We supply truck gearbox makers, who finish their gears after hardening. They have asked us for a CNC gear grinding machine that works with a threaded grinding wheel, in a closed cabin with its operator panel.

1. Gears: spur and helical, 240 to 320 mm outside diameter, module up to 6, face up to 120 mm, helix up to 40° either hand.
2. Work with its fixture weighs up to 50 kg and is up to 450 mm long from spindle nose to centre. Heavy pieces arrive on an overhead crane. The front must open at least 800 mm wide.
3. Customers stock wheels of 350 × 104 mm, bore 160, released for 45 m/s, and use them down to 280 mm. Rim speed must stay above 30 m/s all that time. Wheels are dressed in the machine and used over their whole width.
4. Grinding pushes wheel and gear apart with up to 500 N and takes up to 4 kW at the rim.
5. Tooth accuracy: ISO 1328 class 5.
6. It must take Morse 4 arbors and Morse 2 centres. On site are 380 V three-phase, air at 6 bar, hydraulic oil at 40 bar, and grinding oil at 5 bar and 120 l/min. Electrical cabinet and filter plant stand apart.
7. Floor space 4.0 m wide by 3.5 m deep, including anything that swings out. Height up to 2.6 m, mass up to 6 t.
8. Powered guards to ISO 14120: at most 150 N and 10 J. The cabin must contain a burst wheel.
9. We plan 40 machines a year, at a factory cost below 150,000 euros without cabinet and filter plant.
10. We have machining, grinding, sheet metal, welding, plastics and assembly shops, and buy from foundries, forges, moulders, gear cutters, heat treaters and the usual catalogues.

The designer's answer:

**What the wheel and the gear ask for**

I start with the distance between wheel and work axes. The closest mesh is a 240 gear of module 6 on a worn wheel: 120 + 140 − 13.5 = 246.5 mm. The widest is a 320 gear touching a new wheel, 160 + 175 = 335 mm. An infeed from 485 down to 145 mm covers both, and fully back it leaves 150 mm between new wheel and largest gear.

The stroke must carry the whole face past the mesh. At 40° of helix the contact runs out by about 6/tan 20° · sin 40° = 11 mm at each end, so 120 mm of face needs 142 mm. I take 180. The swivel gets ±45°, since the wheel's own lead angle adds a degree or so to the helix.

Wheel speed has a narrow window. Thirty metres a second at 280 mm needs 2,046 rpm; 45 m/s at 350 mm allows 2,455. I choose 2,300 rpm, which gives 42.1 m/s new and 33.7 worn, and set the safety relay to trip at 2,400.

**Who moves, wheel or work?**

The usual choice is to swivel and stroke the wheel head. With slide, head and dresser it would weigh some 550 kg, with a spinning wheel aboard. The work slide with a 50 kg piece comes to about 320 kg. So the wheel only feeds in along X. The work side does the rest: a column shifts ±80 mm along the wheel, a disc on it swivels, and the work slide strokes on that disc. The price is a pit in the bed for the swinging work head.

The work axis stands upright. On a horizontal arbor a 50 kg gear would have to be threaded on sideways from the crane; here it is lowered on, with an offset hook because the tailstock stands above.

The work head's front lies 118 mm from the work axis, and the wheel guard's nearest edge 125 mm from the wheel axis. Together that is 243 mm, 3 less than the closest mesh, so they cannot meet at any swivel. Smaller gears would need limits in the control.

**Bed and ways**

The deck is 370 mm below the wheel axis. The column's rails are only 265 mm apart, so 500 N at the mesh loads each pair of blocks with 500 · 370/265 = 700 N, which is light for size 35 rails. The wheel slide's blocks are 310 mm apart along the feed and see about 600 N a pair.

A welded bed would be lighter, but it rings under grinding, and its inner cells are awkward to weld. I take grey iron: walls of 18, ribs of 15 and a deck of 25 mm keep the machine near 5 t. Bed, slides and column are cast from foam patterns, which suit 40 a year and let ribs close off cells that a split pattern could not leave. Holes of 260 mm in the bottom let the sand out, and machined pads stand 5 mm proud. Smaller castings such as the nut brackets and shift box are sand-cast with draft.

The bed is L-shaped, with the sump in the notch. That keeps the bed's rear free for the terminal box and the air and hydraulic valves.

**Drives that the price allows**

Torque motors on swivel and work spindle would avoid gear play, but cost decides against them. One 3 kW servo type drives infeed, stroke and swivel. Through a screw of 5 mm lead its 14.3 N m gives 14.3 · 2π/0.005 · 0.9 = 16 kN, against 3.1 kN of weight on the stroke. Through a 20:1 gearbox and 99:17 teeth the swivel gets 14.3 · 116.5 · 0.85 = 1,420 N m. Two hydraulic clamps of 50 mm bore then press on its ring with about 7 kN each at 40 bar.

The work spindle has a 1 kW servo and a 251:47 gear pair. Two spring-loaded bronze pads drag on the large gear with 2 · 400 N · 0.1 · 0.075 m = 6 N m, so the teeth stay on one flank. An encoder sits on the spindle itself, behind the play.

The shift is slow work, so a 40:1 worm drives its screw: 0.125 mm a motor turn, and it holds without power. A full shift takes about 26 s, which I accept.

The wheel spindle is driven directly by 4.4 kW. It runs in angular contact pairs, size 7016 in front and 7012 behind, with an A2-5 nose. Both spindles and the work drive's gears are 16MnCr5, with hardened noses and teeth and ground seats.

**Dressing and oil**

The dresser rides on the wheel slide, so infeed does not disturb it. A module 6 thread is 15 mm deep; the disc stands 20 mm ahead of its head. On a worn wheel it must reach a radius of 125 mm, which takes 55 of its 60 mm feed. At that depth guard and cover leave the traverse only about 120 mm, enough to pass both faces of the wheel, and the control must keep to it.

The nozzle's slit is 1.6 × 104 mm, so 120 l/min leaves at 12 m/s. As the wheel wears, the operator lets the nozzle down by hand, by up to 35 mm.

**Door, crane and a burst wheel**

A rising door fails on height: the door is over 1.2 m high, and lifted clear it would stand above 3.3 m. Mine slides 920 mm to the right and takes its piece of roof along, so the crane can lower the work in from above, behind the door's cylinder, which crosses the roof opening at the front, and bring it as far as the tailstock. A 25 mm air cylinder would push with 295 N on the full 6 bar, and anyone can turn a regulator up to that. Mine has 16 mm bore and always gets the full 6 bar: 201 mm² · 0.6 N/mm² = 121 N. Flow controls can be opened just as easily, and about 65 kg carry 10 J at 0.55 m/s, so each end has a fixed throttle of 0.6 mm instead. Whatever the pressure, no more than 56 cm³/s leave through it, which keeps the door under 0.3 m/s and 3 J. That holds only against a full end, so the valve's middle position fills both, and the control waits there for ten seconds after switching on or a halt on the way. It must do so after a loss of air too, or the door runs against an empty end with more than 10 J; for that the air unit still lacks a pressure switch. While empty ends fill, an open door creeps toward shut, as its smaller end fills first. A safety edge reverses the door.

The guard is open on the left for the dresser, so fragments would strike the corner door there. Its 2.28 mm skin gets a 3.04 mm lining, closed to a box. That makes a door of nearly 60 kg.

The cabin is laser-cut, folded 2.28 mm sheet on sawn 50.8 mm tube. Most small covers are cut from sheet or milled from aluminium, since 40 a year pays for no mould. Rails, screws, motors, bearings, slewing ring, cylinders and electrics are bought.

**Order of assembly**

Level the bed, bolt on the sump, then set the welded frame. Fit ways, column, slewing ring, swivel and stroke. The work head is built aside and hung on, followed by arbor and tailstock. Set the worm's play, then ream its box and the bed together for dowels. Next come infeed screw, wheel slide with head, dresser, guard, wheel, balancer and nozzle. Walls, door, hood and console close the machine; then pipe, wire, align and grind a test gear.

**Check against the brief**

- Gear diameter, module, face, helix: met; 246.5 to 335 mm lies within the infeed, 180 mm of stroke against 142, ±45°. The widest gears must be clamped with their middle 91 to 129 mm above the nose, or the stroke misses one end.
- Work: 50 kg met on drive ratings. Length met only for slim shafts: 515 mm fit between nose and centre, but from 260 mm above the nose the tailstock's way, 26 mm from the axis, leaves room for less than 52 mm of thickness.
- Crane access: met only for narrow gears, lowered through the roof on an offset hook. Between the arbor's top and the screws under the tailstock's way there are 74 mm for gear and hook together, so wider ones must go in on their arbor; to be tested. Missed for the widest: the arbor with its pull rod needs 123 mm of lift, and a gear of 120 mm face has at most 116 under those screws. The slide's tail and the tailstock's way must stand more than 160 mm behind the work axis, which also lets thick shafts in and leaves 515 − (129 + 60) − 123 = 203 mm for arbor end and hook; the stiffness of the longer tailstock has to be worked out, and that of the tail too, which keeps less than 32 of its 166 mm depth unless the slide's back moves as well. Front opening met: 885 mm at the interlock's tongue, 920 elsewhere.
- Wheel: met, 33.7 to 42.1 m/s; dressing and shift cover its width.
- 500 N: met on guides and drives. 4 kW: not shown. The motor's 4.4 kW leaves 0.4 kW for bearing friction and for the oil, which the wheel drags from 12 m/s up toward its own speed. If all the oil reached 42 m/s, that alone would take 1.7 kg/s · 42 m/s · 30 m/s = 2.1 kW, so a larger motor is probably needed. Both losses must be worked out before release and the motor chosen to cover them; then to be tested.
- Class 5: to be tested. I estimate 43 N/µm at the wheel, so 500 N springs it 12 µm, and finishing passes must run lighter.
- Arbors, centres and supplies: met. The work spindle has a Morse 4 socket and the quill takes a Morse 2 shank; the cabinet's feed is 380 V, the door runs on 6 bar, clamps and quill on 40, the nozzle on 120 l/min.
- Floor: met, about 3.45 × 3.07 m with console and corner door swung out. Height met, 2.30 m. Mass met, about 5.0 t.
- Door: force met, 121 N on the full 6 bar; 150 N would take 7.5 bar. Energy met against a full end, 3 J with its fixed throttles, but missed when air comes back after a move was ordered: the air unit must get a pressure switch, on which the control sends the valve to its middle and starts the ten seconds anew. How fast an open door creeps while empty ends fill is to be tested.
- Burst wheel: missed. The lining is my judgement only, and the other walls are single 2.28 mm sheet. Every sheet and pane that fragments can reach must be lined or thickened, to a size worked out after ISO 16089 before the test; on the sliding door this adds weight, so its 3 J must be reckoned again.
- Cost: not costed, so 150,000 euros isn't shown; castings, bought parts and our own shops' work have to be priced for 40 a year before release. Geared servos, one motor type on three axes, foam patterns and catalogue parts serve it.

One more trade-off: to change the wheel, the balancer's arm, the guard cover, the balancer and the clamp ring must all come off.

The model that follows still has the old tailstock way and slide's tail, the old walls and panes, and an air unit without a pressure switch. All three hold up its release: walls and air unit because people could be hurt, the way because the work slide's casting depends on it. The choice of wheel motor and the costing must be settled by then too.

design.py (build123d, millimetres) builds the pieces and their assembly, and ends with product, the parts list, where each made piece names the folder of its shop programs. Its other words: bodies: what moves as one, the first standing still; joins: how the copies of a body hold; joints: a tree, each at 0 in the pose drawn; stops: copies that meet at the end of a range; couples: gears, screws, belts and cables; followers: pushed along until they touch; springs: their two ends; cables: drawn only; order: each copy with the way it comes from, and how far; show: about six seconds of the product at work; beside: lies by the product; yearly: how many are made in a year; spec: the ratings, loads, sizes and flows of such a product; drives: what moves each axis; tools: tool points with their payload; tolerances: datums, sizes and fits that matter, by piece. Part 1 of 16:

FILE: design.py
"""CNC continuous generating gear grinder: threaded wheel 350 x 104 x 160, gears to 360 mm.

The bed and the enclosure are drawn about the middle of the enclosure's width, at the bed's front face, on the floor; the wheel side about the
wheel's centre; the dresser about the same point, tilted; the work side about the point where the swivel axis meets
the work axis; the console about its pivot. A pair of numbers is a span, from and to.
"""
import functools
import math
from collections import namedtuple

from build123d import *


X, Y, Z = Vector(1, 0, 0), Vector(0, 1, 0), Vector(0, 0, 1)
CUT, KEEP = Mode.SUBTRACT, Mode.INTERSECT

# ---------------------------------------------------------------- main sizes and travels
AXIS_Y, AXIS_Z = 610, 1160  # the wheel's middle plane; height of the wheel axis and the swivel axis
WORK_X, CENTRE_DISTANCE = -60, 245
DRESSER_TILT = 13
INFEED = (-240, 100)  # X: centre distance 485 to 145
SHIFT = (-80, 80)  # Y
STROKE = (-90, 90)  # Z
SWIVEL = (-45, 45)  # A
TAILSTOCK_SET, QUILL_LIFT, QUILL_RESERVE = 339, 50, 5  # 515 between nose and centre; the stroke that is left when the centre is seated
RELEASE_GAP, RELEASE_STROKE, COLLET_LIFT = 2, 4, 3  # the work clamp: idle travel and stroke of its piston, room for the collet
DRESSER_FEED, DRESSER_TRAVERSE = (-5, 60), (-50, 106)  # U and V
DOOR_TRAVEL, CORNER_SWING = 920, 90
ARM_SWING, CONSOLE_TURN = (-60, 25), (-45, 45)

FLOOR = Location()
WHEEL = Pos(WORK_X - CENTRE_DISTANCE, AXIS_Y, AXIS_Z)
WORK = Pos(WORK_X, AXIS_Y, AXIS_Z)
DRESSER = WHEEL * Rot(0, -DRESSER_TILT, 0)

# ---------------------------------------------------------------- standard parts
PITCH = {4: 0.7, 5: 0.8, 6: 1, 8: 1.25, 10: 1.5, 12: 1.75, 16: 2, 24: 3}
CLEARANCE = {4: 4.5, 5: 5.5, 6: 6.6, 8: 9, 10: 11, 12: 13.5, 16: 17.5}
COUNTERBORE = {4: 8, 5: 10, 6: 11, 8: 15, 10: 18, 12: 20, 16: 26}
CAP_HEAD = {4: (7, 3), 5: (8.5, 4), 6: (10, 5), 8: (13, 6), 10: (16, 8), 12: (18, 10), 16: (24, 14)}  # across, key
BUTTON_HEAD = {5: (9.5, 2.75, 3), 6: (10.5, 3.3, 4), 8: (14, 4.4, 5)}  # across, high, key; they hold thin sheet, and go in with medium thread lock
SUNK_HEAD = {5: (11.2, 3)}  # across, key
SCREW_PLUG = {16: (12, 21, 3, 8)}  # thread's length; head: across, high, key
SCREW_STANDARD = {"Cap": "ISO4762", "Button": "ISO7380", "Countersunk": "ISO10642"}
ROOT, KEYWAY_ROOT = 0.6, 0.5  # radii at the shoulders of hardened shafts and in keyways
PAPER = 0.5  # gaskets of the gear boxes and the wheel's blotters
LUG_THICK, LUG_LONG, STUB, PUSHED_IN = 2, 26, 18, 4  # cable lugs; the fittings on valves and cylinders; how far a line enters them

Guide = namedtuple("Guide", "size width height waist pitch screw hole head sink top gap wide body flange long steel along across thread deep rail_grams block_grams")
GUIDE_20 = Guide(20, 20, 17.5, 14.6, 60, 5, 6, 9.5, 8.5, 30, 4.6, 44, 44, 8, 77.5, 50.5, 36, 32, 5, 6, 2.21, 300)
GUIDE_25 = Guide(25, 23, 22, 16.6, 60, 6, 7, 11, 9, 36, 5.5, 70, 47, 14, 84, 58, 45, 57, 8, 14, 3.21, 590)
GUIDE_35 = Guide(35, 34, 29, 25, 80, 8, 9, 14, 12, 48, 7.5, 100, 68, 18, 112.4, 80, 62, 82, 10, 18, 6.3, 1560)
GUIDE_DOOR = GUIDE_20._replace(pitch=300)
END_STOP = (16, 16)  # of the dresser: across, high
O_RING, RING_GROOVE = (115, 3), (4, 2.3)  # at the sump's port and under the work spindle's cap: bore, cord; its room: wide, deep
BUFFER = namedtuple("Buffer", "d long proud room stud stud_long")(25, 20, 6, 36, 8, 14)  # it gives by what stands proud, then the slide lands on iron
Spring = namedtuple("Spring", "wire outer coils free fitted")

BallScrew = namedtuple("BallScrew", "d lead nut nut_long flange thick flats circle screw end end_long grams nut_grams")
SCREW_16 = BallScrew(16, 5, 28, 50, 48, 10, 40, 38, 5, 10, 15, 1.6, 220)
SCREW_25 = BallScrew(25, 5, 40, 51, 62, 10, 48, 51, 6, 17, 38, 3.8, 368)
SCREW_32 = BallScrew(32, 5, 50, 52, 80, 12, 62, 65, 8, 20, 30, 6.2, 619)
NUT_HOLES = (0, 45, 135, 180, 225, 315)

Support = namedtuple("Support", "bore square round circle screw screw_long sink pilot seat thick inner grams inner_grams")
FK12 = Support(12, 44, 54, 44, 4, 16, 0, 36, 17, 10, 31, 130, 25)
FK20 = Support(20, 68, 85, 70, 6, 25, 10, 57, 30, 22, 56, 641, 123)
FK25 = Support(25, 79, 98, 80, 8, 35, 10, 63, 30, 27, 61, 960, 164)

LockNut = namedtuple("LockNut", "pitch outside face high grams")
LOCK_NUT = {12: LockNut(1, 22, 18, 8, 15), 20: LockNut(1, 32, 27, 10, 36), 25: LockNut(1.5, 38, 33, 12, 57),
            50: LockNut(1.5, 70, 64, 14, 190), 60: LockNut(2, 80, 73, 16, 260), 70: LockNut(2, 92, 84, 18, 372), 80: LockNut(2, 105, 96, 18, 483)}

Servo = namedtuple("Servo", "name square circle screw spigot proud flange shaft reach key long cover torque peak grams shaft_grams")
SERVO_60 = Servo("AC servo motor 60 flange, 0.4 kW, 3000 rpm, absolute encoder, PTC thermal protector", 60, 70, 5, 50, 3, 7.5, 14, 30, 5, 100, 56, 1.27, 3.8, 1131, 169)
SERVO_100 = Servo("AC servo motor 100 flange, 1 kW, 3000 rpm, absolute encoder, PTC thermal protector, oil seal at the shaft", 100, 115, 8, 95, 3, 10, 19, 55, 6, 141, 90, 3.18, 9.6, 3132, 468)
SERVO_130 = Servo("AC servo motor 130 flange, 3 kW, 2000 rpm, absolute encoder, PTC thermal protector, brake 16 N m", 130, 145, 8, 110, 6, 12, 24, 65, 8, 236, 90, 14.33, 43, 11484, 1200)
SERVO_100_SHORT = SERVO_100._replace(name="AC servo motor 100 flange, 0.75 kW, 3000 rpm, absolute encoder, PTC thermal protector", long=120, torque=2.39, peak=7.2, grams=2600)
SERVO_180 = Servo("AC servo motor 180 flange, 4.4 kW, 1500 to 3000 rpm, absolute encoder, PTC thermal protector", 180, 200, 12, 114.3, 3.2, 18, 35, 79, 10, 210, 90, 28, 84, 15660, 2340)

Coupling = namedtuple("Coupling", "torque d long hub grams screw aside inset")  # a clamp screw lies so far beside the axis, and so far from its end
COUPLING_10, COUPLING_15 = Coupling(10, 40, 44, 14, 94, 4, 14, 5), Coupling(15, 49, 59, 22, 215, 5, 17, 8)
COUPLING_30, COUPLING_150 = Coupling(30, 55, 69, 27, 345, 6, 19, 10), Coupling(150, 81, 95, 36, 957, 8, 26, 14)

Bearing = namedtuple("Bearing", "name bore outside wide corner outer_grams inner_grams")
B7012 = Bearing("angular contact bearing 7012, 60 x 95 x 18, 15 deg, P4", 60, 95, 18, 1.1, 184, 226)
B7014 = Bearing("angular contact bearing 7014, 70 x 110 x 20, 15 deg, P4", 70, 110, 20, 1.1, 274, 336)
B7016 = Bearing("angular contact bearing 7016, 80 x 125 x 22, 15 deg, P4", 80, 125, 22, 1.1, 387, 473)
B6001 = Bearing("deep groove ball bearing 6001, 12 x 28 x 8", 12, 28, 8, 0.3, 14, 8)
B6004 = Bearing("deep groove ball bearing 6004, 20 x 42 x 12", 20, 42, 12, 0.6, 43, 26)

# ---------------------------------------------------------------- bed
BED_X, BED_DEPTH, BED_BOTTOM, DECK, RIM_TOP, RIM = (-1250, 905), 1010, 95, 790, 880, 60
WING_END, WING_DEPTH = 620, 1650  # the wing that carries the wheel slide
BED_WALL, BED_RIB, DECK_THICK, CORE_HOLE = 18, 15, 25, 260
RIBS_X, RIBS_Y = (-900, -480, -60, 280, 620), (400, 790, 1130, 1470)
PIT = ((WORK_X - 140, WORK_X + 410), (RIM, 2 * AXIS_Y - RIM), 540)  # room for the swivelled work head at the ends of stroke and shift: x, y, floor
TROUGH = ((-1190, -150), (1045, 1215), 670)  # room for the infeed screw and its motor
SHIFT_TROUGH = ((435, 548), (RIM, 640), 640)  # room for the shift screw
APRONS, APRON_FOOT = ((BED_X[0] + 12, -880), (-710, -600), (660, BED_X[1] - 12)), 10
WEDGE = (200, 120, 58)
FEET = ((-1130, 110), (-620, 190), (780, 190), (780, 920), (-1130, 1550), (-320, 1550), (500, 1550))
DRAIN_AT, DRAIN_D = (1380, 585), 80  # oil outlet in the wing's side: y, z
SILL = ((-1300, 238), (-30, 0), (825, 865))
DIAL_PLATE, SMALL_PLATE, PLATE_THICK = ((-1040, -310), (400, 795)), ((-1225, -930), (105, 280)), 15
END_BOX = ((BED_X[1], 950), (165, 520), (305, 690))
TRUNNION_AT, TRUNNION = (105, 690), ((52, 40), (70, 52))  # cast on the right end, for a sling: y, z; its neck and its collar
DIAL_AT, DIAL_D, DIAL_RING_D, GRIP_NECK = (-560, 670), 120, 104, 14
SUMP_Y, SUMP_X, SUMP_Z, SUMP_PLATE = (1280, 1880), (735, 1140), (WEDGE[2], 170, 680), 4.76  # its top slopes between the two x
SUMP_FEET, PORT_CIRCLE = ((1000, 1420), (900, 1800)), 90  # it stands on wedges of its own; four screws draw its back onto the O-ring round the drain
LUBE_AT = (BED_X[0], 80, 550)
PAD, SHOULDER = 5, (12, 5)  # machined pads stand proud of the cast skin; the edge that the first rail lies against: wide, high
LIFT_HOLES, LIFT_THREAD = ((-1120, 150), (820, 130), (-1110, 1350), (520, 1460)), 24  # for eye bolts
MOTOR_DOOR = ((1055, 1205), (TROUGH[2], 840))  # opening in the bed's left end, through which the infeed motor goes in
OUTLET_AT, OUTLET_D = (1800, 100), 60.3  # pipe 2 inch in the sump's back, behind the bed: y, z
CLEAN_OUTS = [(y, -130) for y in (-140, 140)]  # hand holes in the sump's slope, about its middle; they have the covers of the infeed motor
TRAY_DRAIN_AT, NIPPLE_LONG, NIPPLE_WALL = (680, 1830), 130, 4  # a second such pipe drains the rear tray into the sump
STOP_LUG = namedtuple("Lug", "wide high long foot knee")(60, 72, 42, 75, 45)  # cast on the deck, at each end of infeed and shift
X_STOP_Y, Y_STOP_X, BUFFER_Z = (1260, 1340), (585, 465), DECK + 58  # staggered, so that the drill passes one lug on its way to the other

# ---------------------------------------------------------------- enclosure
SHEET, BEND = 2.28, 2.5
HALF_WIDTH, FRONT, REAR, TOP = 1225, -170, 2050, 2170
CREASE, SKIRT_FOOT = 1120, 920
HOOD_X, HOOD_STEPS = 235, ((530, 888), (BED_X[1], 837))  # the strip's lower edge: left of x it lies at z
STRIP_SCREWS = ((548, 861), (675, 861), (805, 861), (873, 861))
ROOF_BEAM_Y, TRAY_Y, HINGE_Y = 1110, 1560, 790
HOOD_LAP, DOOR_HEM = 25, 22  # the hood's roof lies so far on the beam; the sides of the door's roof are folded down
TUBE, TUBE_WALL = 50.8, 3.175
INSIDE_X, INSIDE_Y, INSIDE_TOP, TRAY_TOP = HALF_WIDTH - SHEET, REAR - SHEET, TOP - SHEET, DECK + SHEET
POST_X, POST_PROUD, POST_DEPTH, TRIM = (-853.1, -815), 25.4, 50.8, 25.4
PORT_AT, PORT_D = (-855, 1975), 200  # mist extraction
HATCH, REAR_SEAM_X, REAR_SEAM_Z = ((-1050, -150), (900, 1490)), -505, (1520, 2115)
DOOR_X, DOOR_FACE, DOOR_TOP, DOOR_FOOT = (-790, 255), -150, 2160, (8, 884, 935)
WINDOW, PANE, WINDOW_FRAME, GASKET, REBATE = ((-620, 155), (1208, 1834)), 9.5, 12.7, 2, 20
LOUVRE_X, LOUVRE_Z, LOUVRE = (-524, 208, 4), (1946, 28, 5), (145, 12)  # first, pitch, count; slot
HANDLE_AT, HANDLE_SPAN, GRIP_AT, GRIP_SPAN = (-725, 1286), 132, (-905, 1286), 88
DOOR_RAIL_X, DOOR_BLOCKS, DOOR_RAIL_Y, DOOR_RAIL_Z = (-765, 895), (-720, -70), 38, 2128
CYLINDER_AT, CYLINDER_D, CYLINDER_HEAD, CYLINDER_FOOT_X = (-100, 2258), 17.4, 34, (305, 343)
CARRIAGE_X, CARRIAGE_LONG, CARRIAGE_SQUARE, RETURN_TUBE_Z = -660, 70, 46, 2222
DOOR_BRACKET = namedtuple("Bracket", "x foot lid sill thick")((-772, -585), -692, -622, 2210, 4.76)  # its foot and lid end at these x; its nose passes over the hood
CYLINDER_BORE, DOOR_BAR, DOOR_SPEED = 16, 6, 300  # 121 N, and against a full end 3 J with its fixed throttles: under the 150 N and 10 J of ISO 14120 for a door with a safety edge
EDGE_WALL, ROOF_LAP = 3, 70  # the safety edge's wall; the rear roof laps over the door's rail and rear edge
HOOD_HOLE, HOOD_PEG, PEG_HOLE = (750, 1150, 24), (555, 1700), 7.92  # x, z, across; x, z; across
CORNER_TOP, HINGE_Z = 2150, (1090, 1900)
LINING, LINING_GAP, LINING_TOP, CORNER_HEM = 3.04, 10.2, 2030, 20  # a burst lining closes the corner door's side to a box; the fold at its free edge
LIP_X, LIP_Z, LIP_TIP = BED_X[0] + RIM - 9, RIM_TOP + 10, (14, 6)  # its foot is folded in over the bed's rim, and down behind it: further in, lower
BOLT = namedtuple("Bolt", "y wide thick z grip lift")(110, 32, 9.53, (RIM_TOP - 16, 1090), 1060, 22)  # between the skins; it drops into the rim
LAMP_AT, LAMP_HALF, KNOB_STUD = (-455, ROOF_BEAM_Y + TUBE / 2, 1935), 305, 17
PLUG_BOX, PLUGS_X, PLUG_HANGER_X = ((-995, -620), (ROOF_BEAM_Y - 120, ROOF_BEAM_Y), (1535, 1660)), (-865, -795, -725), -850
SHELF_Z, SHELF_BEND, COUPLINGS_X, COUPLINGS_Y = 1490, 38, [x - 35 for x in PLUGS_X], ROOF_BEAM_Y - 175  # hose couplings between the plugs' cables, in front of the head cover's way
DOOR_LOCK_Z, CORNER_LOCK_Y, TONGUE_REACH = 1700, -60, 26.72  # heads of the interlocks; from a head's middle to the seat of its tongue

# ---------------------------------------------------------------- services, behind the bed and in the enclosure
TERMINAL_BOX, BOX_LIP, SPACER = ((-1180, -380), (WING_DEPTH, WING_DEPTH + 225), (200, DECK)), 22, 15
CABLE_WAY, CABLE_WAY_D, RIB_HOLE_Y, RIB_HOLE_D = (-1070, 310), 160, 100, 130  # through the bed's ribs to the box: x, z; holes across the ribs, behind each cross rib
DIN_RAIL_X, DIN_RAIL_Z, DUCT_Z, DUCT, DUCT_PITCH = (-1146, -546), (450, 650), 545, 60, 12
Device = namedtuple("Device", "rail x wide high deep pitch")
DEVICES = {"Bed terminals": Device(0, -1068, 156, 56, 50, 6), "Earth terminals": Device(0, -960, 48, 56, 50, 8), "Enclosure terminals": Device(0, -750, 300, 56, 50, 6),
           "Circuit breaker": Device(1, -1092, 54, 85, 75, 18), "Power supply": Device(1, -1008, 84, 124, 120, 84), "Fuse module": Device(1, -924, 60, 90, 100, 15),
           "Safety relay": Device(1, -804, 135, 100, 115, 22.5),
           "Bus coupler": Device(1, -636, 150, 100, 75, 25),
           "Console terminals": Device(2, -235, 30, 56, 50, 6), "Console station": Device(2, 0, 432, 90, 80, 48)}
CONSOLE_RAIL_AT, CONSOLE_RAIL_LONG = (125, 780), 500
SOCKET_Y, SOCKET_Z = WING_DEPTH + 160, (320, 500, 680)
SERVICE_PLATE, SERVICE_THICK = ((-330, 110), (330, 700)), 6.35
Unit = namedtuple("Unit", "x z deep")
AIR_UNIT, AIR_VALVES, HYDRAULIC_VALVES, OIL_TEE = Unit((-290, -170), (425, 485), 60), Unit((-290, -170), (580, 660), 55), Unit((-100, 80), (560, 660), 90), Unit((-55, 15), (400, 430), 25)
OIL_VALVES, OIL_INLET_X = Unit((-470, -340), (1530, 1590), 60), -410  # inside the rear wall
ENTRIES, ENTRY, LANE = ((-480, 1765), (-170, 1895)), (90, 196, 18), 24  # cable entries in the rear tray; pitch of the lines
ENTRY_PLINTH = 25.4  # they stand on it, above the oil that runs over the tray
Chain = namedtuple("Chain", "inside_high inside_wide high wide bend pitch travel grams")
X_CHAIN, Y_CHAIN = Chain(35, 75, 50, 95, 125, 56, INFEED, 1150), Chain(35, 150, 50, 170, 150, 56, SHIFT, 1850)
X_CHAIN_AT, Y_CHAIN_AT, CHAIN_WAY, CHAIN_END = (-770, 1717), (990, 580), 4.76, 50  # the fixed ends
RISER_Y, RISER_Z = (1765, 1990), (1636, 1840)  # the plate on the left wall to which the lines are tied
FLOOR_DUCT, FLOOR_LANE, MIDDLE_LANE, METERING, METERING_X = (500, 160, 40), 13, 5, (100, 24, 18), -290
COLUMN_BOX, SWIVEL_BOX = ((540, 760), (150, 240), (40, 200)), ((276, 396), (160, 220), (370, 520))  # about the swivel's axis

# ---------------------------------------------------------------- wheel side, about the wheel's centre
WHEEL_D, WHEEL_WIDE, WHEEL_BORE, MODULE = 350, 104, 160, 3
SLIDE = ((-520, 20), (100, 940), (DECK + GUIDE_35.top - AXIS_Z, -275))
X_RAILS, X_BLOCKS, X_RAIL_SPAN = (180, 860), (-460, -150), (-1070, -280)
X_SCREW_AT, X_THREAD, X_NUT_AT = (-720, 1130, 750), 440, -150  # the screw's shoulder on the bed; the nut on the slide
X_COVER, X_COVER_FOLDS = ((-1154, WHEEL.position.X + SLIDE[0][0]), (730, 1530), (DECK + 1, RIM_TOP + 4)), (14, 20)  # bellows over the infeed's ways, on the bed; its folds: how many, how deep
COVER_BAR = ((-102, -92), ((265, 390), (650, 775)), 15)  # cast under the slide, clear of blocks, screws and nut bracket; it draws the second bellows, on the work's side: x, y, high
FRONT_COVER, FRONT_COVER_FOLDS = ((WHEEL.position.X + COVER_BAR[0][1], PIT[0][0] - 5), X_COVER[1], (DECK + 1, DECK + GUIDE_35.top - 2)), (20, 15)  # it spans 92 to 432
PLINTH_Z, PLINTH_Y = -228, (210, 610)  # the slide is twice as deep under the head
PLINTH = ((-340, SLIDE[2][1]), (-125, PLINTH_Z), (SLIDE[0][1], PLINTH_Z), (SLIDE[0][1], SLIDE[2][1]))
PAD_X, PAD_Y, PAD_W = (-415, -80), (-280, 210), -192  # the slanted seat of the dresser
HEAD_Y, HEAD_R, PEDESTAL = (100, 617), 100, ((-95, 20), (215, 600))
PILLAR = ((-100, 0), (HEAD_Y[0], 250), 215)
NOSE_Y, WHEEL_REAR_BEARING, FRONT_SPACER = 20, 400, 30  # face of the spindle's flange; rear bearings; between the front bearings
FRONT_SEAT, CAP_GAP, AIR_RING = HEAD_Y[0] + 4, 0.5, (6, 2)  # the front bearings' face; under the cap's flange; the O-ring there: bore, cord
AIR_R, AIR_Y, LABYRINTH = 72, 150, ((84, 87), (90, 93))  # the sealing air's way over the front bearings to the cap's grooves
COVER, FLAT, EYE = 6.35, 12.7, 16  # plates as sold; thread for eye bolts
A2_TAPER, A2_HIGH, A2_ANGLE, A2_FLANGE, A2_THICK, A2_CIRCLE, A2_BUTTON = 82.563, 13, 7.125, 133, 22, 104.8, 15.9  # spindle nose A2-5
BUTTON_AT, BUTTON_Z, BUTTON_SEAT = (A2_CIRCLE / 2, 0), (-5, 8), 16  # the drive button, about the face of the nose
FLANGE_D, FLANGE_THICK = 215, 12
GUARD_Y, GUARD_RIM, GUARD_WALL, GUARD_CONE = ((-90, -68), (68, 80)), (182, 204), 7, (103, 90, 8)
GUARD_OUTLINE = ((-180, -40, 160), (-112, -135, 200), (-56, -210, 40), (22, -214, 10), (132, -30, 120), (88, 196, 20), (-97, 204, 10), (-98, 157, 15), (-172, 70, 160))
DRESSER_WINDOW = ((-250, -128), (-150, 150))  # the dresser passes here
GUARD_POSTS = ((-32, -191), (-76, 178))
GUARD_BOSS = ((-150, 45), 24, 9)  # on the cover; a screw keeps its thread for a lifting handle clean: place, across, high
HOOD_Y = (370, SLIDE[1][1])
HOOD_SECTION = ((-495, SLIDE[2][1]), (-495, 120), (-400, 195), (-190, 285), (105, 285), (105, -110))
GUTTER, HAND_HOLE = (215, 30, 55), ((-165, 45), 56, 90)  # on the cover's front: long, wide, high; place, hole, lid
COVER_PLUGS, FRONT_LID_AT = ((-230, 75), (-125, -80)), (-312, -10)  # a second copy of the work slide's side cover closes an opening here
PEDESTAL_COVER, PEDESTAL_PAD = ((228, 348), (-110, 25)), -HEAD_R - 5  # on the head's side: y, z; its face; it is cast on
JUNCTION, JUNCTION_TOP = ((-175, 15), (50, 285), (PILLAR[2], 298)), ((-125, -20), (60, 130), (298, 350))
NOZZLE_AT, NOZZLE_Z, HOLDER_Z, PIPE_D = (45, -22), (174, 200, 214), (214, 320), 26.9  # the nozzle: underside, top, top of its boss
NOZZLE_DROP = 35  # the pipe is let down in its holder as the wheel is dressed from 350 to 280, and clamped
PIPE_BEND, PIPE_RISE, PIPE_RUN = 42, 5, 58  # the elbow of the hose
PIPE_WALL, NOZZLE_HALF, NOZZLE_TIP, NOZZLE_TILT, LIP_THICK = 2.6, 56, (103, 152), 22, 3.04  # it lies between the guard's cheeks, clear of the tailstock at full infeed
PIPE_PITCH, PIPE_ENTERS, UNION_SEAT = 1.814, 17, 16  # G 3/4
PIPE_NOSE, NOZZLE_INLET = (24.5, 6), 20  # the pipe's turned nose is screwed tight against a shoulder round the nozzle's inlet: across, long
NOZZLE_ROOMS, NOZZLE_PASSAGE = ((1.6, (-8, 47), WHEEL_WIDE / 2), (9, (24, 47), WHEEL_WIDE / 2)), (186.5, 17)  # slit and chamber: deep, from the tip, half wide; z, across
HOLDER_X, HOLDER_Y = (27, 63), (-43, 4)
SPLASH_Y, SPLASH_WALL, SPLASH_EDGE = (-255, GUARD_Y[0][0] - 2), 7, 28
SPLASH = ((18, -216), (110, -55), (110, 186))  # foot, knee and top; up to the knee it follows the guard's outline, out of the work head's way
SPLASH_LUGS, SPLASH_LUG, SPLASH_RIBS = ((12, -146), (64, 160)), 14, (((-255, -248), SPLASH_EDGE), ((-240, -206), 17))  # ribs: y, high
SIGHT_SLOT, SHUTTER, SPLASH_CLAMP = ((-146, -116), (68, 126)), (46, 100), (38, 22, 4.76)  # the mesh is watched through the slot: y, z; a shutter and its clamp: wide, long, thick
SHUTTER_HOLES = ((4, -31), (4, 31))
BALANCER_D, BRACKET_Z, KNOB_Y, KNOB_SEAT = 150, (110, 165, 200), -30, 27
BALANCER_BAR = ((PILLAR[0][0], PILLAR[0][0] + 50.8), (-100 - 22.225, -100), (-42, 205))  # flat bar 2 x 7/8 inch
SENDER_D, SENDER_FACE, SENDER_BOSS = 135, -152, ((-24, 24), (-144, -108), 126)  # the terminal boss: x, y, top
LINK_END, LINK_DOWELS_Y = 20, (-50, 10)  # two dowels, reamed when the sender's gap is set, bring the arm back to its place

# ---------------------------------------------------------------- dresser: x toward the wheel, z square to its ways
DRESSER_HEAD_U, ROLL_AHEAD = -245, 5  # the spindle lies ahead of the head's middle, so that the disc stands out by more than a thread of module 7 is deep
ROLL_AT, ROLL_D = (DRESSER_HEAD_U + ROLL_AHEAD, -30), 120
U_RAILS, U_BLOCKS, U_RAIL_SPAN = (-230, 160), (-340, -240), (-385, -135)
V_MIDDLE, V_RAIL_GAP, V_BLOCKS, V_RAIL_SPAN = -290, 96, (-40, 100), (-131, 248)
TRAVERSE = ((-405, -205), (-361, 364), (PAD_W + GUIDE_20.top, -128))
FEED_BOX, FEED_WALL, FEED_SEAM = ((-615, -395), (-260, 110), (-135, -28)), 10, (-64, 3, 0.6)  # across the belt cover: y, wide, deep
FENCE = ((-405, -395), (-390, 140), -20)
TABLE = ((-365, -217), (-300, 150), (TRAVERSE[2][1] + GUIDE_20.top, -80))
SUB_BASE, DRIP_PAN = ((-331, TABLE[0][1]), (-110, 126), -70), ((-300, -236), (-98, -10), -76)  # the step that carries the head: u, y, top; the pan in it: u, y, floor
TONGUE = ((TABLE[0][0], -235), (TABLE[1][0], -124), -85)  # the table is lower where it runs under the way cover, but for a rim toward the wheel
RAIL_HOOD = namedtuple("Hood", "long half high wall")(92, 32, 44, 3)  # over each feed rail where it stands out under the wheel
U_SCREW_AT, U_THREAD, U_NUT_AT, U_MOTOR_AT, U_END = (-545, -3, -80), 135, -425, (-572, -203, -80), 78
V_SCREW_AT, V_THREAD, V_NUT_AT, V_CHANNEL = (V_MIDDLE, 262, -124), 622, 140, -60
V_TAIL, V_GROOVE = 33, (23, 12)  # the screw's far journal, for bearing and knob; the groove in which it lies: wide, under its axis
PULLEY_D, PULLEY_X, BELT = 38.2, (-602, -586), (10, 1.2)  # T5, 24 teeth
IDLER_AT, IDLER = (-585, -112, -67), namedtuple("Idler", "d hub wide throw")(30, 20, 16, 2.5)  # an eccentric roller on the belt's back takes up 524 to 526
BELLOWS_Y, BELLOWS_WIDE, BELLOWS_W, BELLOWS_FOLDS = (TABLE[1][1] + COVER, 340), 196, (-127, -42), (12, 15)
DRESSER_HEAD_Y, DRESSER_BODY_D = (-5, 120), 70
CUP_D, CUP_WALL, CUP_SEAT, CUP_FLAT, CUP_FRONT, CUP_HOLE = 132, 3, 12, 38, 25, 16
OIL_WAY, OIL_PIPE = (-343, 128), (7.938, 0.8, 16)  # the coupling on the table; the pipe to the disc: outside, wall, bend

# ---------------------------------------------------------------- work side, about the swivel axis on the work axis
Y_RAILS, Y_BLOCKS, Y_RAIL_SPAN = (465, 730), (-255, 255), (-395, 395)
Y_SCREW_AT, Y_THREAD, Y_NUT_AT = (480, 32, 690), 450, -260  # the screw's shoulder on the bed; the nut on the column
COLUMN_BASE = ((410, 788), (-315, 315), (DECK + GUIDE_35.top - AXIS_Z, -275))
COLUMN, COLUMN_WALL, RING_SEAT = ((470, 780), (-150, 150), 215), 22, 456
RING = namedtuple("Ring", "race bore high step inner outer module teeth")(414, 342, 56, 10, 368, 455, 5, 99)
RING_SCREW_ANGLES = (9, 27, 81, 99, 153, 171, 189, 207, 261, 279, 333, 351)
PINION_TEETH, SWIVEL_RATIO = 17, 20
SHROUD_D, SHROUD_WALL, SHROUD_LID, COLUMN_CORE = 536, 10, 7, 200  # the last: the column's core holes
CLAMP = namedtuple("Clamp", "seat square long bore spigot rod stroke gap")(495, 64, 40, 50, 30, 20, 2, 0.5)  # the swivel's two clamps; they meet the ring after the gap
SHIFT_COVER_Z, SHIFT_COVER_FOOT, RIB_SLOT = 888, ((552, 640), 100), (530, 606)  # over the shift's ways, on the bed
GEARBOX = namedtuple("Gearbox", "square circle spigot proud flange shaft reach key long")(115, 130, 110, 12, 10, 32, 58, 10, 166)
SLIDE_BACK, SLIDE_HALF, SLIDE_EDGE = 208, 160, 18
SWIVEL_X, SWIVEL_Z, SWIVEL_DISC, POCKET = (SLIDE_BACK + GUIDE_25.top, RING_SEAT - RING.high), (-400, 568), (375, SHROUD_D), (380, 70, -375)
Z_RAIL_GAP, Z_BLOCKS, Z_RAIL_SPAN = 170, (-95, 340), (-245, 485)
Z_SCREW_AT, Z_THREAD, Z_NUT_AT = (312, 0, 138), 330, -20
STROKE_LUG = namedtuple("Lug", "x half high")((SLIDE_BACK + 4, SWIVEL_X[0]), 46, 58)  # the screw's bearing wall stands out between the rails and carries both buffers
CATCH, SWIVEL_CELLS = (32, 28), ((-310, 10), (50, 175), (205, SWIVEL_Z[1] - 25))  # the lug on the slide's back that lands on it: proud, high; cored rooms
STROKE_STRIP = ((SLIDE_BACK + 2, 262), (-315, 560))  # it closes the gap before the stroke's ways
SCALE_STRIP, SWITCH_BOX, SWITCH_BOX_DEEP, SWITCH_BOX_FRONT = ((SLIDE_BACK + 2, 230), (297, 487)), ((263, 341), (195, 290)), 36, 10
STROKE_DIAL_AT, STROKE_DIAL_D, STROKE_FLUTES, SWITCH_KNOB_Z = (296, 350), 68, (12, 9.525, 36.5), 258  # flutes: how many, across, on this radius
SETTER = namedtuple("Setter", "thread long flats collar shaft")(30, 20, 34, 5, 12)  # the encoders under dial and knob
LEAD_WAY, LEAD_WAY_D, LEAD_OUTLET = (270, 278), 14, (336, 400)  # their leads cross the swivel to the back of its box
WORK_HEAD_X, WORK_HEAD_Z, THROAT_R = -118, (-360, -185), 185
TAIL_FACE, TAIL_HALF, TAIL_Z = 42, 130, (160, 590, 750)
CASE_BOTTOM, CASE_KNEE = -500, -395
NOSE_Z, LOWER_BEARING, DRIVE_GEAR_Z = -110, -312, (-405, -380)
SPINDLE_END, SPINDLE_BORE, SEAL_Z, SEAL, ENCODER_Z = -465, 20, -452, (40, 62, 7), (-308, -292)
NOSE_D = 100
NOSE_SEAL, WORK_CAP = (NOSE_D, 120, 10), namedtuple("Cap", "d high circle gap")(150, 17, 134, 0.3)  # under the splash cone
ENCODER_D, ENCODER_GAP, ENCODER_THREAD, ENCODER_SPOT, ENCODER_SEAT = 90, 0.3, (-20, 10), 36, 3  # the head's spot face: across, deep under the cast skin
HEAD_CELL, ENCODER_RIB = (WORK_HEAD_X + 20, 45), (-16, 16)  # the gears' oil runs into the cored cells when the head swivels; a rib keeps it from the encoder's hole
MT4, MT2 = (31.267, 0.0519, 102.5), (17.78, 0.05, 64)  # Morse tapers: mouth, narrowing a mm, depth
DRIVE_MODULE, DRIVE_TEETH = 0.8, (251, 47)
WORK_MOTOR_X = DRIVE_MODULE * sum(DRIVE_TEETH) / 2
DAMPER, SLIP_LINER, PULLER_HOLES = (108, 180, 15), 1, ((46, 0), (-46, 0))  # the recess in the drive gear: inside, outside, deep
BRAKE = namedtuple("Brake", "r bore pad boss")(75, 22.5, 40, 38)  # two pads drag on the drive gear with 6 N m, so that its teeth stay on one flank
BRAKE_SPRING = Spring(3.2, 21, 7, 55, 40)  # 400 N
HUB_SEAL, CARRIER = (75, 95, 10), namedtuple("Carrier", "d long spigot bore")(108, 18, 10, 84)  # they keep the gears' oil from the spindle's bearings when the head swivels
PLUG_WINDOW, PLUG_LAP = ((WORK_MOTOR_X - 30, WORK_MOTOR_X + 30), (-326, -238)), 14  # in the slide's rear side, for the work motor's plugs
GEAR_TEETH, GEAR_WIDE, GEAR_BORE = 44, 30, 40  # the gear that the arbor is made for
ARBOR_D, STEM_D, ARBOR_TOP, CENTRE_TIP, CONE_D, CONE_ANGLE = 58, 27, 72, 66, 37, 10  # the gear passes between its top and the lifted centre
FORCING_NUT, FORCING_FACE = 50, NOSE_Z + 16  # screwed down on the spindle's nose, it frees the arbor's taper
COLLET_D, COLLET_Z, COLLET_SLIT, COLLET_PIN_Z = 36, (-11, 54), (1, 34), 44  # slit: wide, its upper end
COLLET_PLAY, COLLET_NECK = 0.03, 31  # in the gear's bore while it is released; where the jaws bend
DRAWBAR_D, DRAWBAR_Z, DRAWBAR_THREAD, ARBOR_BORE = 12.7, (-478, -219), 12, (13, 58)
PULL_ROD_TOP, PULL_STUD = 52, (8, 14)  # the arbor's own rod screws into the drawbar: thread, long
DISCS = namedtuple("Discs", "outside bore thick free count fitted room")(28, 14.2, 1.5, 2.15, 27, 51, 28.4)  # DIN 2093 A 28: 1.6 kN as fitted
RELEASE = namedtuple("Release", "square flange spigot bore rod circle")(80, 18, 12, 40, 20, 84)  # the cylinder that opens the collet
SENSOR_BLOCK = ((SLIDE_BACK - 54, SLIDE_BACK - 4), (SLIDE_HALF - 20, SLIDE_HALF + 32), (-15, 15))  # cast on the slide; it keeps the bracket outside the throat's radius
SENSOR_Y, SENSOR_LONG, SENSOR_GAP, SENSOR_SLOT = SENSOR_BLOCK[1][1] + COVER, 200, 1.5, 60  # the sensor is screwed in to the gear's size, and slid to its height
WAY_X, WAY_HALF, TAILSTOCK_BACK, TAILSTOCK_Z = (26, TAIL_FACE), 42, 40, (TAIL_Z[0], 340)
TAILSTOCK_ROWS = ((154, 24, 28, 50), (178, 27, 32, 58), (202, 29, 35, 62), (226, 29, 35, 62), (250, 29, 35, 62), (274, 30, 35, 62), (298, 32, 36, 62), (322, 33, 37, 62), (346, 29, 35, 59))  # z; the barrel's front and half width; the saddle's
SADDLE_FACE, TAIL_BOSS, TAIL_BOSSES = 8, (28, -24), ((-30, 324), (31, 300), (-31, 200))  # bosses: across, face; y and z for the knob and two screws
QUILL_CYLINDER_D, QUILL_CYLINDER_SUNK, QUILL_FLANGE = 50, 16, (16, 49, 10)  # its spigot stands in the quill's bore; its screws' x and y, and its thickness
WAY_Z, QUILL_D, QUILL_Z = (TAIL_Z[0], TAILSTOCK_Z[1] + TAILSTOCK_SET), 36, (135, 270)
CENTRE = namedtuple("Centre", "d body point")(32, (85, 131), 15)  # the revolving centre
DOVETAIL, QUILL_KEY_Z, QUILL_GROOVE = 60, 240, (6.5, 3)

# ---------------------------------------------------------------- shift gear on the bed's front
SHIFT_BOX, WORM_Y, HANDWHEEL_X, HANDWHEEL_D = ((240, 525), (-100, -PAPER), (590, 885)), -56, 352, 205
SHIFT_FOOT_X, SHIFT_RECESS, SHIFT_DRUM = 556, (488, 686, WORM_Y - 2), 144  # the box is wider under the motor; its recessed corner: x, z, floor; the drum behind the handwheel
WHEEL_ROOM = (100, -78)  # round the worm wheel: across, its floor
WORM_MODULE, WORM_D, WORM_WHEEL_TEETH, WORM_WHEEL_WIDE = 2, 32, 40, 20
CROSS_MODULE, CROSS_TEETH, CROSS_WIDE, CROSS_SEAT = 1.5, 15, 12, 16.04  # crossed helical pair, 45 degrees
CROSS_D = CROSS_MODULE * CROSS_TEETH * math.sqrt(2)
WORM_Z = Y_SCREW_AT[2] + (WORM_D + WORM_MODULE * WORM_WHEEL_TEETH) / 2
LANTERN_X, WORM_LEFT, MOTOR_BOSS_D = (562, 646), 250, 86
WORM_SEAL, OIL_LEVEL, SPOT_FACE = (14, 28, 7), WORM_Z - 11, 24  # worm and helical gear dip in the oil
SHIFT_SEAL, SHIFT_SEAL_Z = (SCREW_25.d, 47, 7), 12  # in the bed behind the shift screw's support, which runs in that oil; its seat, from the screw's shoulder
SHIFT_LAND = RIM - Y_SCREW_AT[1]  # the screw is ground plain for it, up to a run-out groove
SHIFT_SEAL_BORES = ((SHIFT_SEAL[1], (0, SHIFT_SEAL_Z)), (SHIFT_SEAL[0] + 10, (0, SHIFT_LAND + 5)))
CLUTCH_PULL, CLUTCH_PIN, CLUTCH_SPRING = 5, (6, 20), Spring(2, 44, 2.5, 38, 20)  # the handwheel stands still, and takes its shaft along only while it is pulled out
SLEEVE = namedtuple("Sleeve", "d step collar bore")(36, 38, 46, 23)  # fixed in the box; the wheel runs on it, the shaft in it

# ---------------------------------------------------------------- console and arm
PIVOT_AT, ARM_LENGTH, ARM_ANGLE, CONSOLE_ANGLE = (-1310, -60), 545, 243, 78
ARM_Z, ARM_TUBE, INNER_HUB, OUTER_HUB = 370, (76.2, 76.2), (130, (290, 435)), (150, (297, 462))
PIVOT_D, BUSH, STOP_R = 70, (80, 98, 5, 140), 57  # bush: outside, collar, collar's thickness, length
PIVOT_THREAD, PIVOT_BORE, PIVOT_WASHER, END_PLAY = 60, 40, 4.76, 0.2
CASE_HALF, CASE_FACE, CASE_BACK, CASE_Z = 265, -48, 150, (610, 1832)
DESK = ((CASE_FACE, 835), (-125, 715))
RACK, DISPLAY_Z, CNC_Z, KEYS_Z, KEYS_THICK = 483, (1670, 1818), (1356, 1616), (878, 1338), 3.04
KEY_PITCH, STOP_AT, SELECTOR_PITCH = 50, (186, 920), 52
KEYS = {  # colour: for each of the nine columns, the heights of its buttons
    "Red": ((1230, 1198, 1166, 1134, 1102, 1070), (), (1230, 1198), (1166,), (), (1064, 1000), (1230, 1198), (), (1032, 1000)),
    "White": ((935,), (1230, 1198, 1166, 1134, 1102, 1070), (1294, 1166, 1118, 1070), (1230, 1198, 1118, 1070), (1240, 1198, 1000), (1240, 1198), (), (), (1160, 1096)),
    "Yellow": ((1038, 1006), (1038, 1006, 970, 935), (), (), (), (), (), (), ()),
    "Grey": ((1294,), (1294,), (1000, 935), (1294, 1000, 935), (1128,), (1128, 935), (1294, 1128, 1064, 1000, 935), (1294, 1230, 1190, 1128, 1064, 1000), (1294, 1220)),
}
ARM = Pos(*PIVOT_AT, 0) * Rot(0, 0, ARM_ANGLE)
CONSOLE = ARM * Pos(ARM_LENGTH, 0, 0) * Rot(0, 0, CONSOLE_ANGLE - ARM_ANGLE)
PENDANT = Pos(-1020, -280, 0) * Rot(0, 0, 245)


# ================================================================ features
def mid(span):
    return (span[0] + span[1]) / 2


def size(span):
    return span[1] - span[0]


def both(half, about=0):
    return (about - half, about + half)


def grown(span, by):
    return (span[0] - by, span[1] + by)


def spaced(span, count):
    return [span[0] + k * size(span) / (count - 1) for k in range(count)]


def polar(r, angle):
    return (r * math.cos(math.radians(angle)), r * math.sin(math.radians(angle)))


def facing(at, way, across=None):
    """A place whose z points along way, and whose x along across."""
    return Location(Plane(origin=at, x_dir=across or (Y if abs(Vector(way).X) > 0.9 else X), z_dir=way))


def point(frame, at=(0, 0, 0)):
    return [round(v, 3) for v in (frame * Pos(*at)).position]


def heading(frame, way=Z):
    return [round(v, 6) + 0.0 for v in (frame * Pos(way)).position - frame.position]


def section_plane(axis, span):
    """The plane on which a section along that axis is drawn: y, z for "X"; x, z for "Y"; x, y for "Z"."""
    return {"X": Plane.YZ.offset(span[0]), "Y": Plane.XZ.offset(-span[1]), "Z": Plane.XY.offset(span[0])}[axis]


def outline(corners):
    """A face from its corners; a third number rounds that corner."""
    with BuildSketch(mode=Mode.PRIVATE) as shape:
        area = sum(a[0] * b[1] - a[1] * b[0] for a, b in zip(corners, [*corners[1:], corners[0]]))
        Polygon(*[tuple(c[:2]) for c in corners[::1 if area > 0 else -1]], align=None)
        for c in corners:
            if len(c) > 2 and c[2]:
                fillet(shape.vertices().sort_by_distance((c[0], c[1], 0))[0], c[2])
    return shape.sketch


def oblong(u, v, r=0):
    return [(u[0], v[0], r), (u[1], v[0], r), (u[1], v[1], r), (u[0], v[1], r)]


def prism(axis, corners, span, mode=Mode.ADD):
    plane = section_plane(axis, span)
    extrude(plane * (corners if isinstance(corners, Face) else outline(corners)), size(span), dir=plane.z_dir, mode=mode)


def block(x, y, z, mode=Mode.ADD):
    with Locations((mid(x), mid(y), mid(z))):
        Box(size(x), size(y), size(z), mode=mode)


def rounds(axis, places, d, span, mode=Mode.ADD):
    plane = section_plane(axis, span)
    with Locations(*[plane.location * Pos(u, v, size(span) / 2) for u, v in places]):
        Cylinder(d / 2, size(span), mode=mode)


def rod(axis, at, d, span, mode=Mode.ADD):
    rounds(axis, [at], d, span, mode)


def bores(places, d, span, mode=CUT):
    """Round holes along the z of each place."""
    with Locations(*[place * Pos(0, 0, mid(span)) for place in places]):
        Cylinder(d / 2, size(span), mode=mode)


def turned(profile, mode=Mode.ADD):
    """A section of (radius, z) turned about z."""
    revolve(Plane.XZ * outline(profile), Axis.Z, mode=mode)


def broken(corners, edge, root=0):
    """A section with its outer corners chamfered and its inner ones rounded to root; those on the axis stay."""
    corners = [c for c, last in zip(corners, [corners[-1], *corners]) if c != last]
    turn, result = sum(a[0] * b[1] - a[1] * b[0] for a, b in zip(corners, [*corners[1:], corners[0]])), []
    for last, c, following in zip([corners[-1], *corners], corners, [*corners[1:], corners[0]]):
        legs = [Vector(*other[:2]) - Vector(*c[:2]) for other in (last, following)]
        short, outer = min(leg.length for leg in legs), legs[1].normalized().cross(legs[0].normalized()).Z * math.copysign(1, turn) * bool(c[0] and len(c) == 2)
        if edge and outer > 0.9:
            result += [tuple(Vector(*c) + leg.normalized() * min(edge, 0.4 * short))[:2] for leg in legs]
        else:
            result.append((*c, root) if outer < -0.9 and short > 2 * root else c)
    return result


def shoulders(start, steps):
    """The outside of a shaft along z from start: each step is (diameter, the z at which it ends), and perhaps the radius there."""
    ends = [start, *(step[1] for step in steps)]
    return [corner for low, (d, *end) in zip(ends, steps) for corner in ((d / 2, low), (d / 2, *end))]


def stepped(start, steps, bore=0, edge=0, root=0):
    turned(broken([(bore / 2, start), *shoulders(start, steps), (bore / 2, steps[-1][1])], edge, root))


def nut_steps(d, face, way=1):
    """The steps of a shaft at a lock nut whose face stands there: the seat before it, the relief, the thread; way points to the nut's back."""
    relief, high = both(2, face), LOCK_NUT[d].high + 2
    return [(d, relief[0]), (d - 3, relief[1]), (d, face + high)] if way > 0 else [(d, relief[0]), (d - 3, relief[1])]


def drafted(axis, corners, parting, ends, angle=1, mode=Mode.ADD):
    """A cast form: its outline on the parting plane, from which it narrows toward each end."""
    plane = section_plane(axis, (parting, parting))
    for end in ends:
        way = Vector(*(float(axis == name) for name in "XYZ")) * math.copysign(1, end - parting)
        face = (plane * (corners if isinstance(corners, Face) else outline(corners))).face()
        extrude(face if face.normal_at().dot(way) > 0 else -face, abs(end - parting), taper=angle, mode=mode)


def blend(part, axis, level, r, within=None):
    """Rounds the inside corners that lie at that level of a casting; within: a point and a distance from it."""
    edges = [edge for edge in part.edges() if all(abs(getattr(edge.position_at(t), axis) - level) < 1e-3 for t in (0, 0.3, 0.7))]
    fillet([edge for edge in edges if not within or (edge.position_at(0.5) - Vector(within[0])).length < within[1]], r)


def sharp_edges(part, hollow):
    """The inside corners of a part, or its outside edges."""
    shape, corners = part.part, {}
    for face in shape.faces():
        for edge in face.edges():
            corners.setdefault(edge, []).append(face.normal_at(edge.position_at(0.5)))
    return [edge for edge, ways in corners.items() if len(ways) == 2 and ways[0].dot(ways[1]) < 0.9 and hollow == shape.is_inside(edge.position_at(0.5) + (ways[0] - ways[1]) * 0.1)]


def fillet_hollows(part, r, longer=0):
    """Rounds the inside corners of a casting that are longer than that."""
    fillet([edge for edge in sharp_edges(part, True) if edge.length > longer], r)


def round_off(part, r, **machined):
    """Rounds the outside edges of a casting, but for those of its machined faces: for each axis, their levels."""
    def on_seat(edge):
        return any(all(abs(getattr(edge.position_at(t), axis) - level) < 1e-3 for t in (0, 0.3, 0.7)) for axis, levels in machined.items() for level in levels)

    fillet([edge for edge in sharp_edges(part, False) if not on_seat(edge)], r)


def cored(axis, corners, span, floor, r=8):
    """A cast pocket; its floor, at that end of the span, is blended into its walls."""
    with BuildPart(mode=Mode.PRIVATE) as room:
        prism(axis, corners, span)
        blend(room, axis, span[floor], r)
    add(room.part, mode=CUT)


def disc(at, d):
    return Pos(*at) * Face(Wire.make_circle(d / 2))


def beside(line, by):
    """The line that runs at that distance to the right of a line of corners."""
    ways = [(Vector(*b) - Vector(*a)).normalized() for a, b in zip(line, line[1:])]
    sides = [Vector(w.Y, -w.X) for w in ways]
    shifts = [sides[0], *((a + b) / (1 + a.dot(b)) for a, b in zip(sides, sides[1:])), sides[-1]]
    return [(p[0] + by * s.X, p[1] + by * s.Y) for p, s in zip(line, shifts)]


def folded(line, thick=SHEET, radius=BEND):
    """The section of a bent sheet: line is one face, the metal lies to its right."""
    other, last = beside(line, thick), len(line) - 1
    left = [0 < k < last and (Vector(*line[k]) - Vector(*line[k - 1])).cross(Vector(*line[k + 1]) - Vector(*line[k])).Z > 0 for k in range(last + 1)]
    near = [(*p, (radius + thick * (not left[k])) * (0 < k < last)) for k, p in enumerate(line)]
    far = [(*p, (radius + thick * left[k]) * (0 < k < last)) for k, p in enumerate(other)]
    return near + far[::-1]


def box_tube(axis, u, v, span, wall=TUBE_WALL):
    prism(axis, oblong(u, v, 1.5 * wall), span)
    prism(axis, oblong(grown(u, -wall), grown(v, -wall), wall / 2), span, CUT)

def mitred_tube(x, front, back, wall=TUBE_WALL):
    """A box tube that lies between two edges of a section across x, cut off at their ends."""
    way = Vector(0, *front[1]) - Vector(0, *front[0])
    deep = (Vector(*back[0]) - Vector(*front[0])).cross(Vector(way.Y, way.Z).normalized()).Z
    plane = Plane((0, *front[0]), X, way).offset(-60)
    for inset, r, mode in ((0, 1.5 * wall, Mode.ADD), (wall, wall / 2, CUT)):
        extrude(plane * outline(oblong(grown(x, -inset), grown(sorted((0, deep)), -inset), r)), way.length + 120, dir=plane.z_dir, mode=mode)
    prism("X", [tuple(Vector(*a) + (Vector(*a) - Vector(*b)) * 0.2)[:2] for a, b in (*zip(front, back), *zip(back[::-1], front[::-1]))], grown(x, 1), KEEP)


def teeth(module, count, backlash, turn=0, pressure=20, addendum=None):
    """The outline of an involute gear; the first tooth points along x, turned by turn."""
    pitch_r, angle, high = module * count / 2, math.radians(pressure), addendum or module
    base, tip, root = pitch_r * math.cos(angle), pitch_r + high, pitch_r - 1.25 * high
    involute = lambda r: math.tan(a := math.acos(min(base / r, 1))) - a
    half = lambda r: math.degrees((math.pi * module / 2 - backlash) / (2 * pitch_r) + involute(pitch_r) - involute(r))
    foot, edges = max(base, root), []
    for k in range(count):
        at = turn + 360 * k / count
        for side, radii in ((-1, (foot, pitch_r, tip)), (1, (tip, pitch_r, foot))):
            edges.append(Edge.make_three_point_arc(*(polar(r, at + side * half(r)) for r in radii)))
        edges.append(Edge.make_line(polar(tip, at - half(tip)), polar(tip, at + half(tip))))
        gap = [polar(r, a) for r, a in ((foot, at + half(foot)), (root, at + half(foot)), (root, at + 360 / count - half(foot)), (foot, at + 360 / count - half(foot)))]
        floor = Wire([Edge.make_line(a, b) for a, b in zip(gap, gap[1:]) if math.dist(a, b) > 1e-6])
        edges += (floor.fillet_2d(0.55 * high, floor.vertices().sort_by_distance((0, 0, 0))[:2]) if foot - root > 0.6 * high else floor).edges()
    return Face(Wire(edges))


def helical_teeth(face, wide, lead):
    """Right-handed teeth, wide along z about z = 0, where they have the outline face."""
    twist = 360 * wide / lead
    return Solid.extrude_linear_with_rotation(Pos(0, 0, -wide / 2) * Rot(0, 0, -twist / 2) * face, (0, 0, 0), (0, 0, wide), twist)


def worm_grooves(tip_d, module, addendum, deep, span, thin):
    """Cuts a single right-handed thread of 20 degrees along z; on +x a groove lies at z = 0."""
    lead, slope, tip = math.pi * module, math.tan(math.radians(20)), tip_d / 2
    half = lambda r: lead / 4 + thin / 2 + (r - tip + addendum) * slope
    section = Plane.XZ * outline([(r, s * half(r)) for r, s in ((tip - deep, -1), (tip + 0.5, -1), (tip + 0.5, 1), (tip - deep, 1))])
    turn = Solid.sweep(section.face(), Wire([Edge.make_helix(lead, lead, tip - addendum)]), is_frenet=True)
    for k in range(math.floor(span[0] / lead) - 1, math.ceil(span[1] / lead) + 1):
        add(Pos(0, 0, k * lead) * turn, mode=CUT)


def keyway(d, wide, deep, span, root=KEYWAY_ROOT):
    prism("Z", oblong(both(wide / 2), (0, d / 2 + deep), root), span, CUT)


def key_section(wide, top):
    return oblong(both(wide / 2), (0, top), KEYWAY_ROOT)


def seat_bore(d, span, blind=False, lead=0.5):
    """A bore along z with a lead-in at each end, or, if it is blind, at the first."""
    low, top = span
    turned([(0, low), (d / 2 + lead, low), (d / 2, low + lead), *([(d / 2, top)] if blind else [(d / 2, top - lead), (d / 2 + lead, top)]), (0, top)], CUT)


def ring_groove(floor):
    """The section of the large O-ring's room, from that z up."""
    return oblong((O_RING[0] / 2, O_RING[0] / 2 + RING_GROOVE[0]), (floor, floor + RING_GROOVE[1]))


def drill_point(place, d, angle=118):
    """The cone that a drill leaves under the xy plane of a place."""
    with Locations(place * Rot(180, 0, 0)):
        Cone(d / 2, 0, d / 2 / math.tan(math.radians(angle / 2)), align=(Align.CENTER, Align.CENTER, Align.MIN), mode=CUT)


def keyseat(d, wide, deep, span):
    """A seat with round ends in a shaft along z, for a key of that span; DIN 6885."""
    prism("Y", oblong(both(wide / 2), grown(span, wide / 2), wide / 2 - 0.01), (d / 2 - deep, d), CUT)


class Screws:
    """A set of like screws. way: where the heads look; points: where they bear; grip: what they pass before their thread; sink: the counterbore."""
    sets = []

    def __init__(self, body, d, length, grip, frame, way, points, sink=0, head="Cap", hole=None):
        self.body, self.d, self.length, self.grip, self.frame, self.sink, self.head = body, d, length, grip, frame, sink, head
        self.kind, self.hole = f"{head} screw M{d}x{length}", hole or CLEARANCE[d]
        self.places = [frame * facing(p, way) for p in points]
        before = sum(len(s.places) for s in Screws.sets if s.kind == self.kind)
        self.names = [f"{self.kind}-{before + k + 1}" for k in range(len(points))]
        Screws.sets.append(self)

    def seen_from(self, frame):
        return [(self.frame if frame is None else frame).inverse() * place for place in self.places]

    def clear(self, frame=None):
        bores(self.seen_from(frame), self.hole, (-self.grip, 0.5))
        if self.head == "Countersunk":
            with Locations(*self.seen_from(frame)):
                CounterSinkHole(self.hole / 2, SUNK_HEAD[self.d][0] / 2, self.grip, 90)
        if self.sink:
            bores(self.seen_from(frame), COUNTERBORE[self.d], (0, self.sink))

    def tap(self, frame=None):
        bores(self.seen_from(frame), self.d, (-self.length - 3 * PITCH[self.d], 0.5 - self.grip))

    def threads(self, frame, deep):
        """The tapped holes that a bought part has for them, once each."""
        return [{"male": False, "d": self.d, "pitch": PITCH[self.d], "from": point(p, (0, 0, -self.grip)), "to": point(p, (0, 0, -self.grip - deep))} for p in self.seen_from(frame)]


def screws(kind):
    return [place * make_screw(s.head, s.d, s.length) for s in Screws.sets if s.kind == kind for place in s.places]


class Glands:
    """A set of like cable glands, M x 1.5. way: where they look; wall: what they pass. In sheet they have a ring nut, in a thick wall a thread."""
    sets = []

    def __init__(self, body, d, wall, frame, way, points):
        self.body, self.d, self.wall, self.frame, self.long, self.kind = body, d, wall, frame, 12 + d // 2, f"Gland M{d}"
        self.places = [frame * facing(p, way) for p in points]
        self.nuts = [place * facing((0, 0, -wall), -Z) for place in self.places if wall < 4]
        like = [s for s in Glands.sets if s.d == d]
        self.names = [f"{self.kind}-{sum(len(s.places) for s in like) + k + 1}" for k in range(len(self.places))]
        self.nut_names = [f"Gland nut M{d}-{sum(len(s.nuts) for s in like) + k + 1}" for k in range(len(self.nuts))]
        Glands.sets.append(self)

    def seen_from(self, frame):
        return [(self.frame if frame is None else frame).inverse() * place for place in self.places]

    def seat(self, frame=None):
        bores(self.seen_from(frame), self.d + 0.5 * bool(self.nuts), (-self.wall, 0.5))


def glands(d):
    return [place * make_gland(d) for s in Glands.sets if s.d == d for place in s.places]


def gland_nuts(d):
    return [place * make_ring_nut(d) for s in Glands.sets if s.d == d for place in s.nuts]
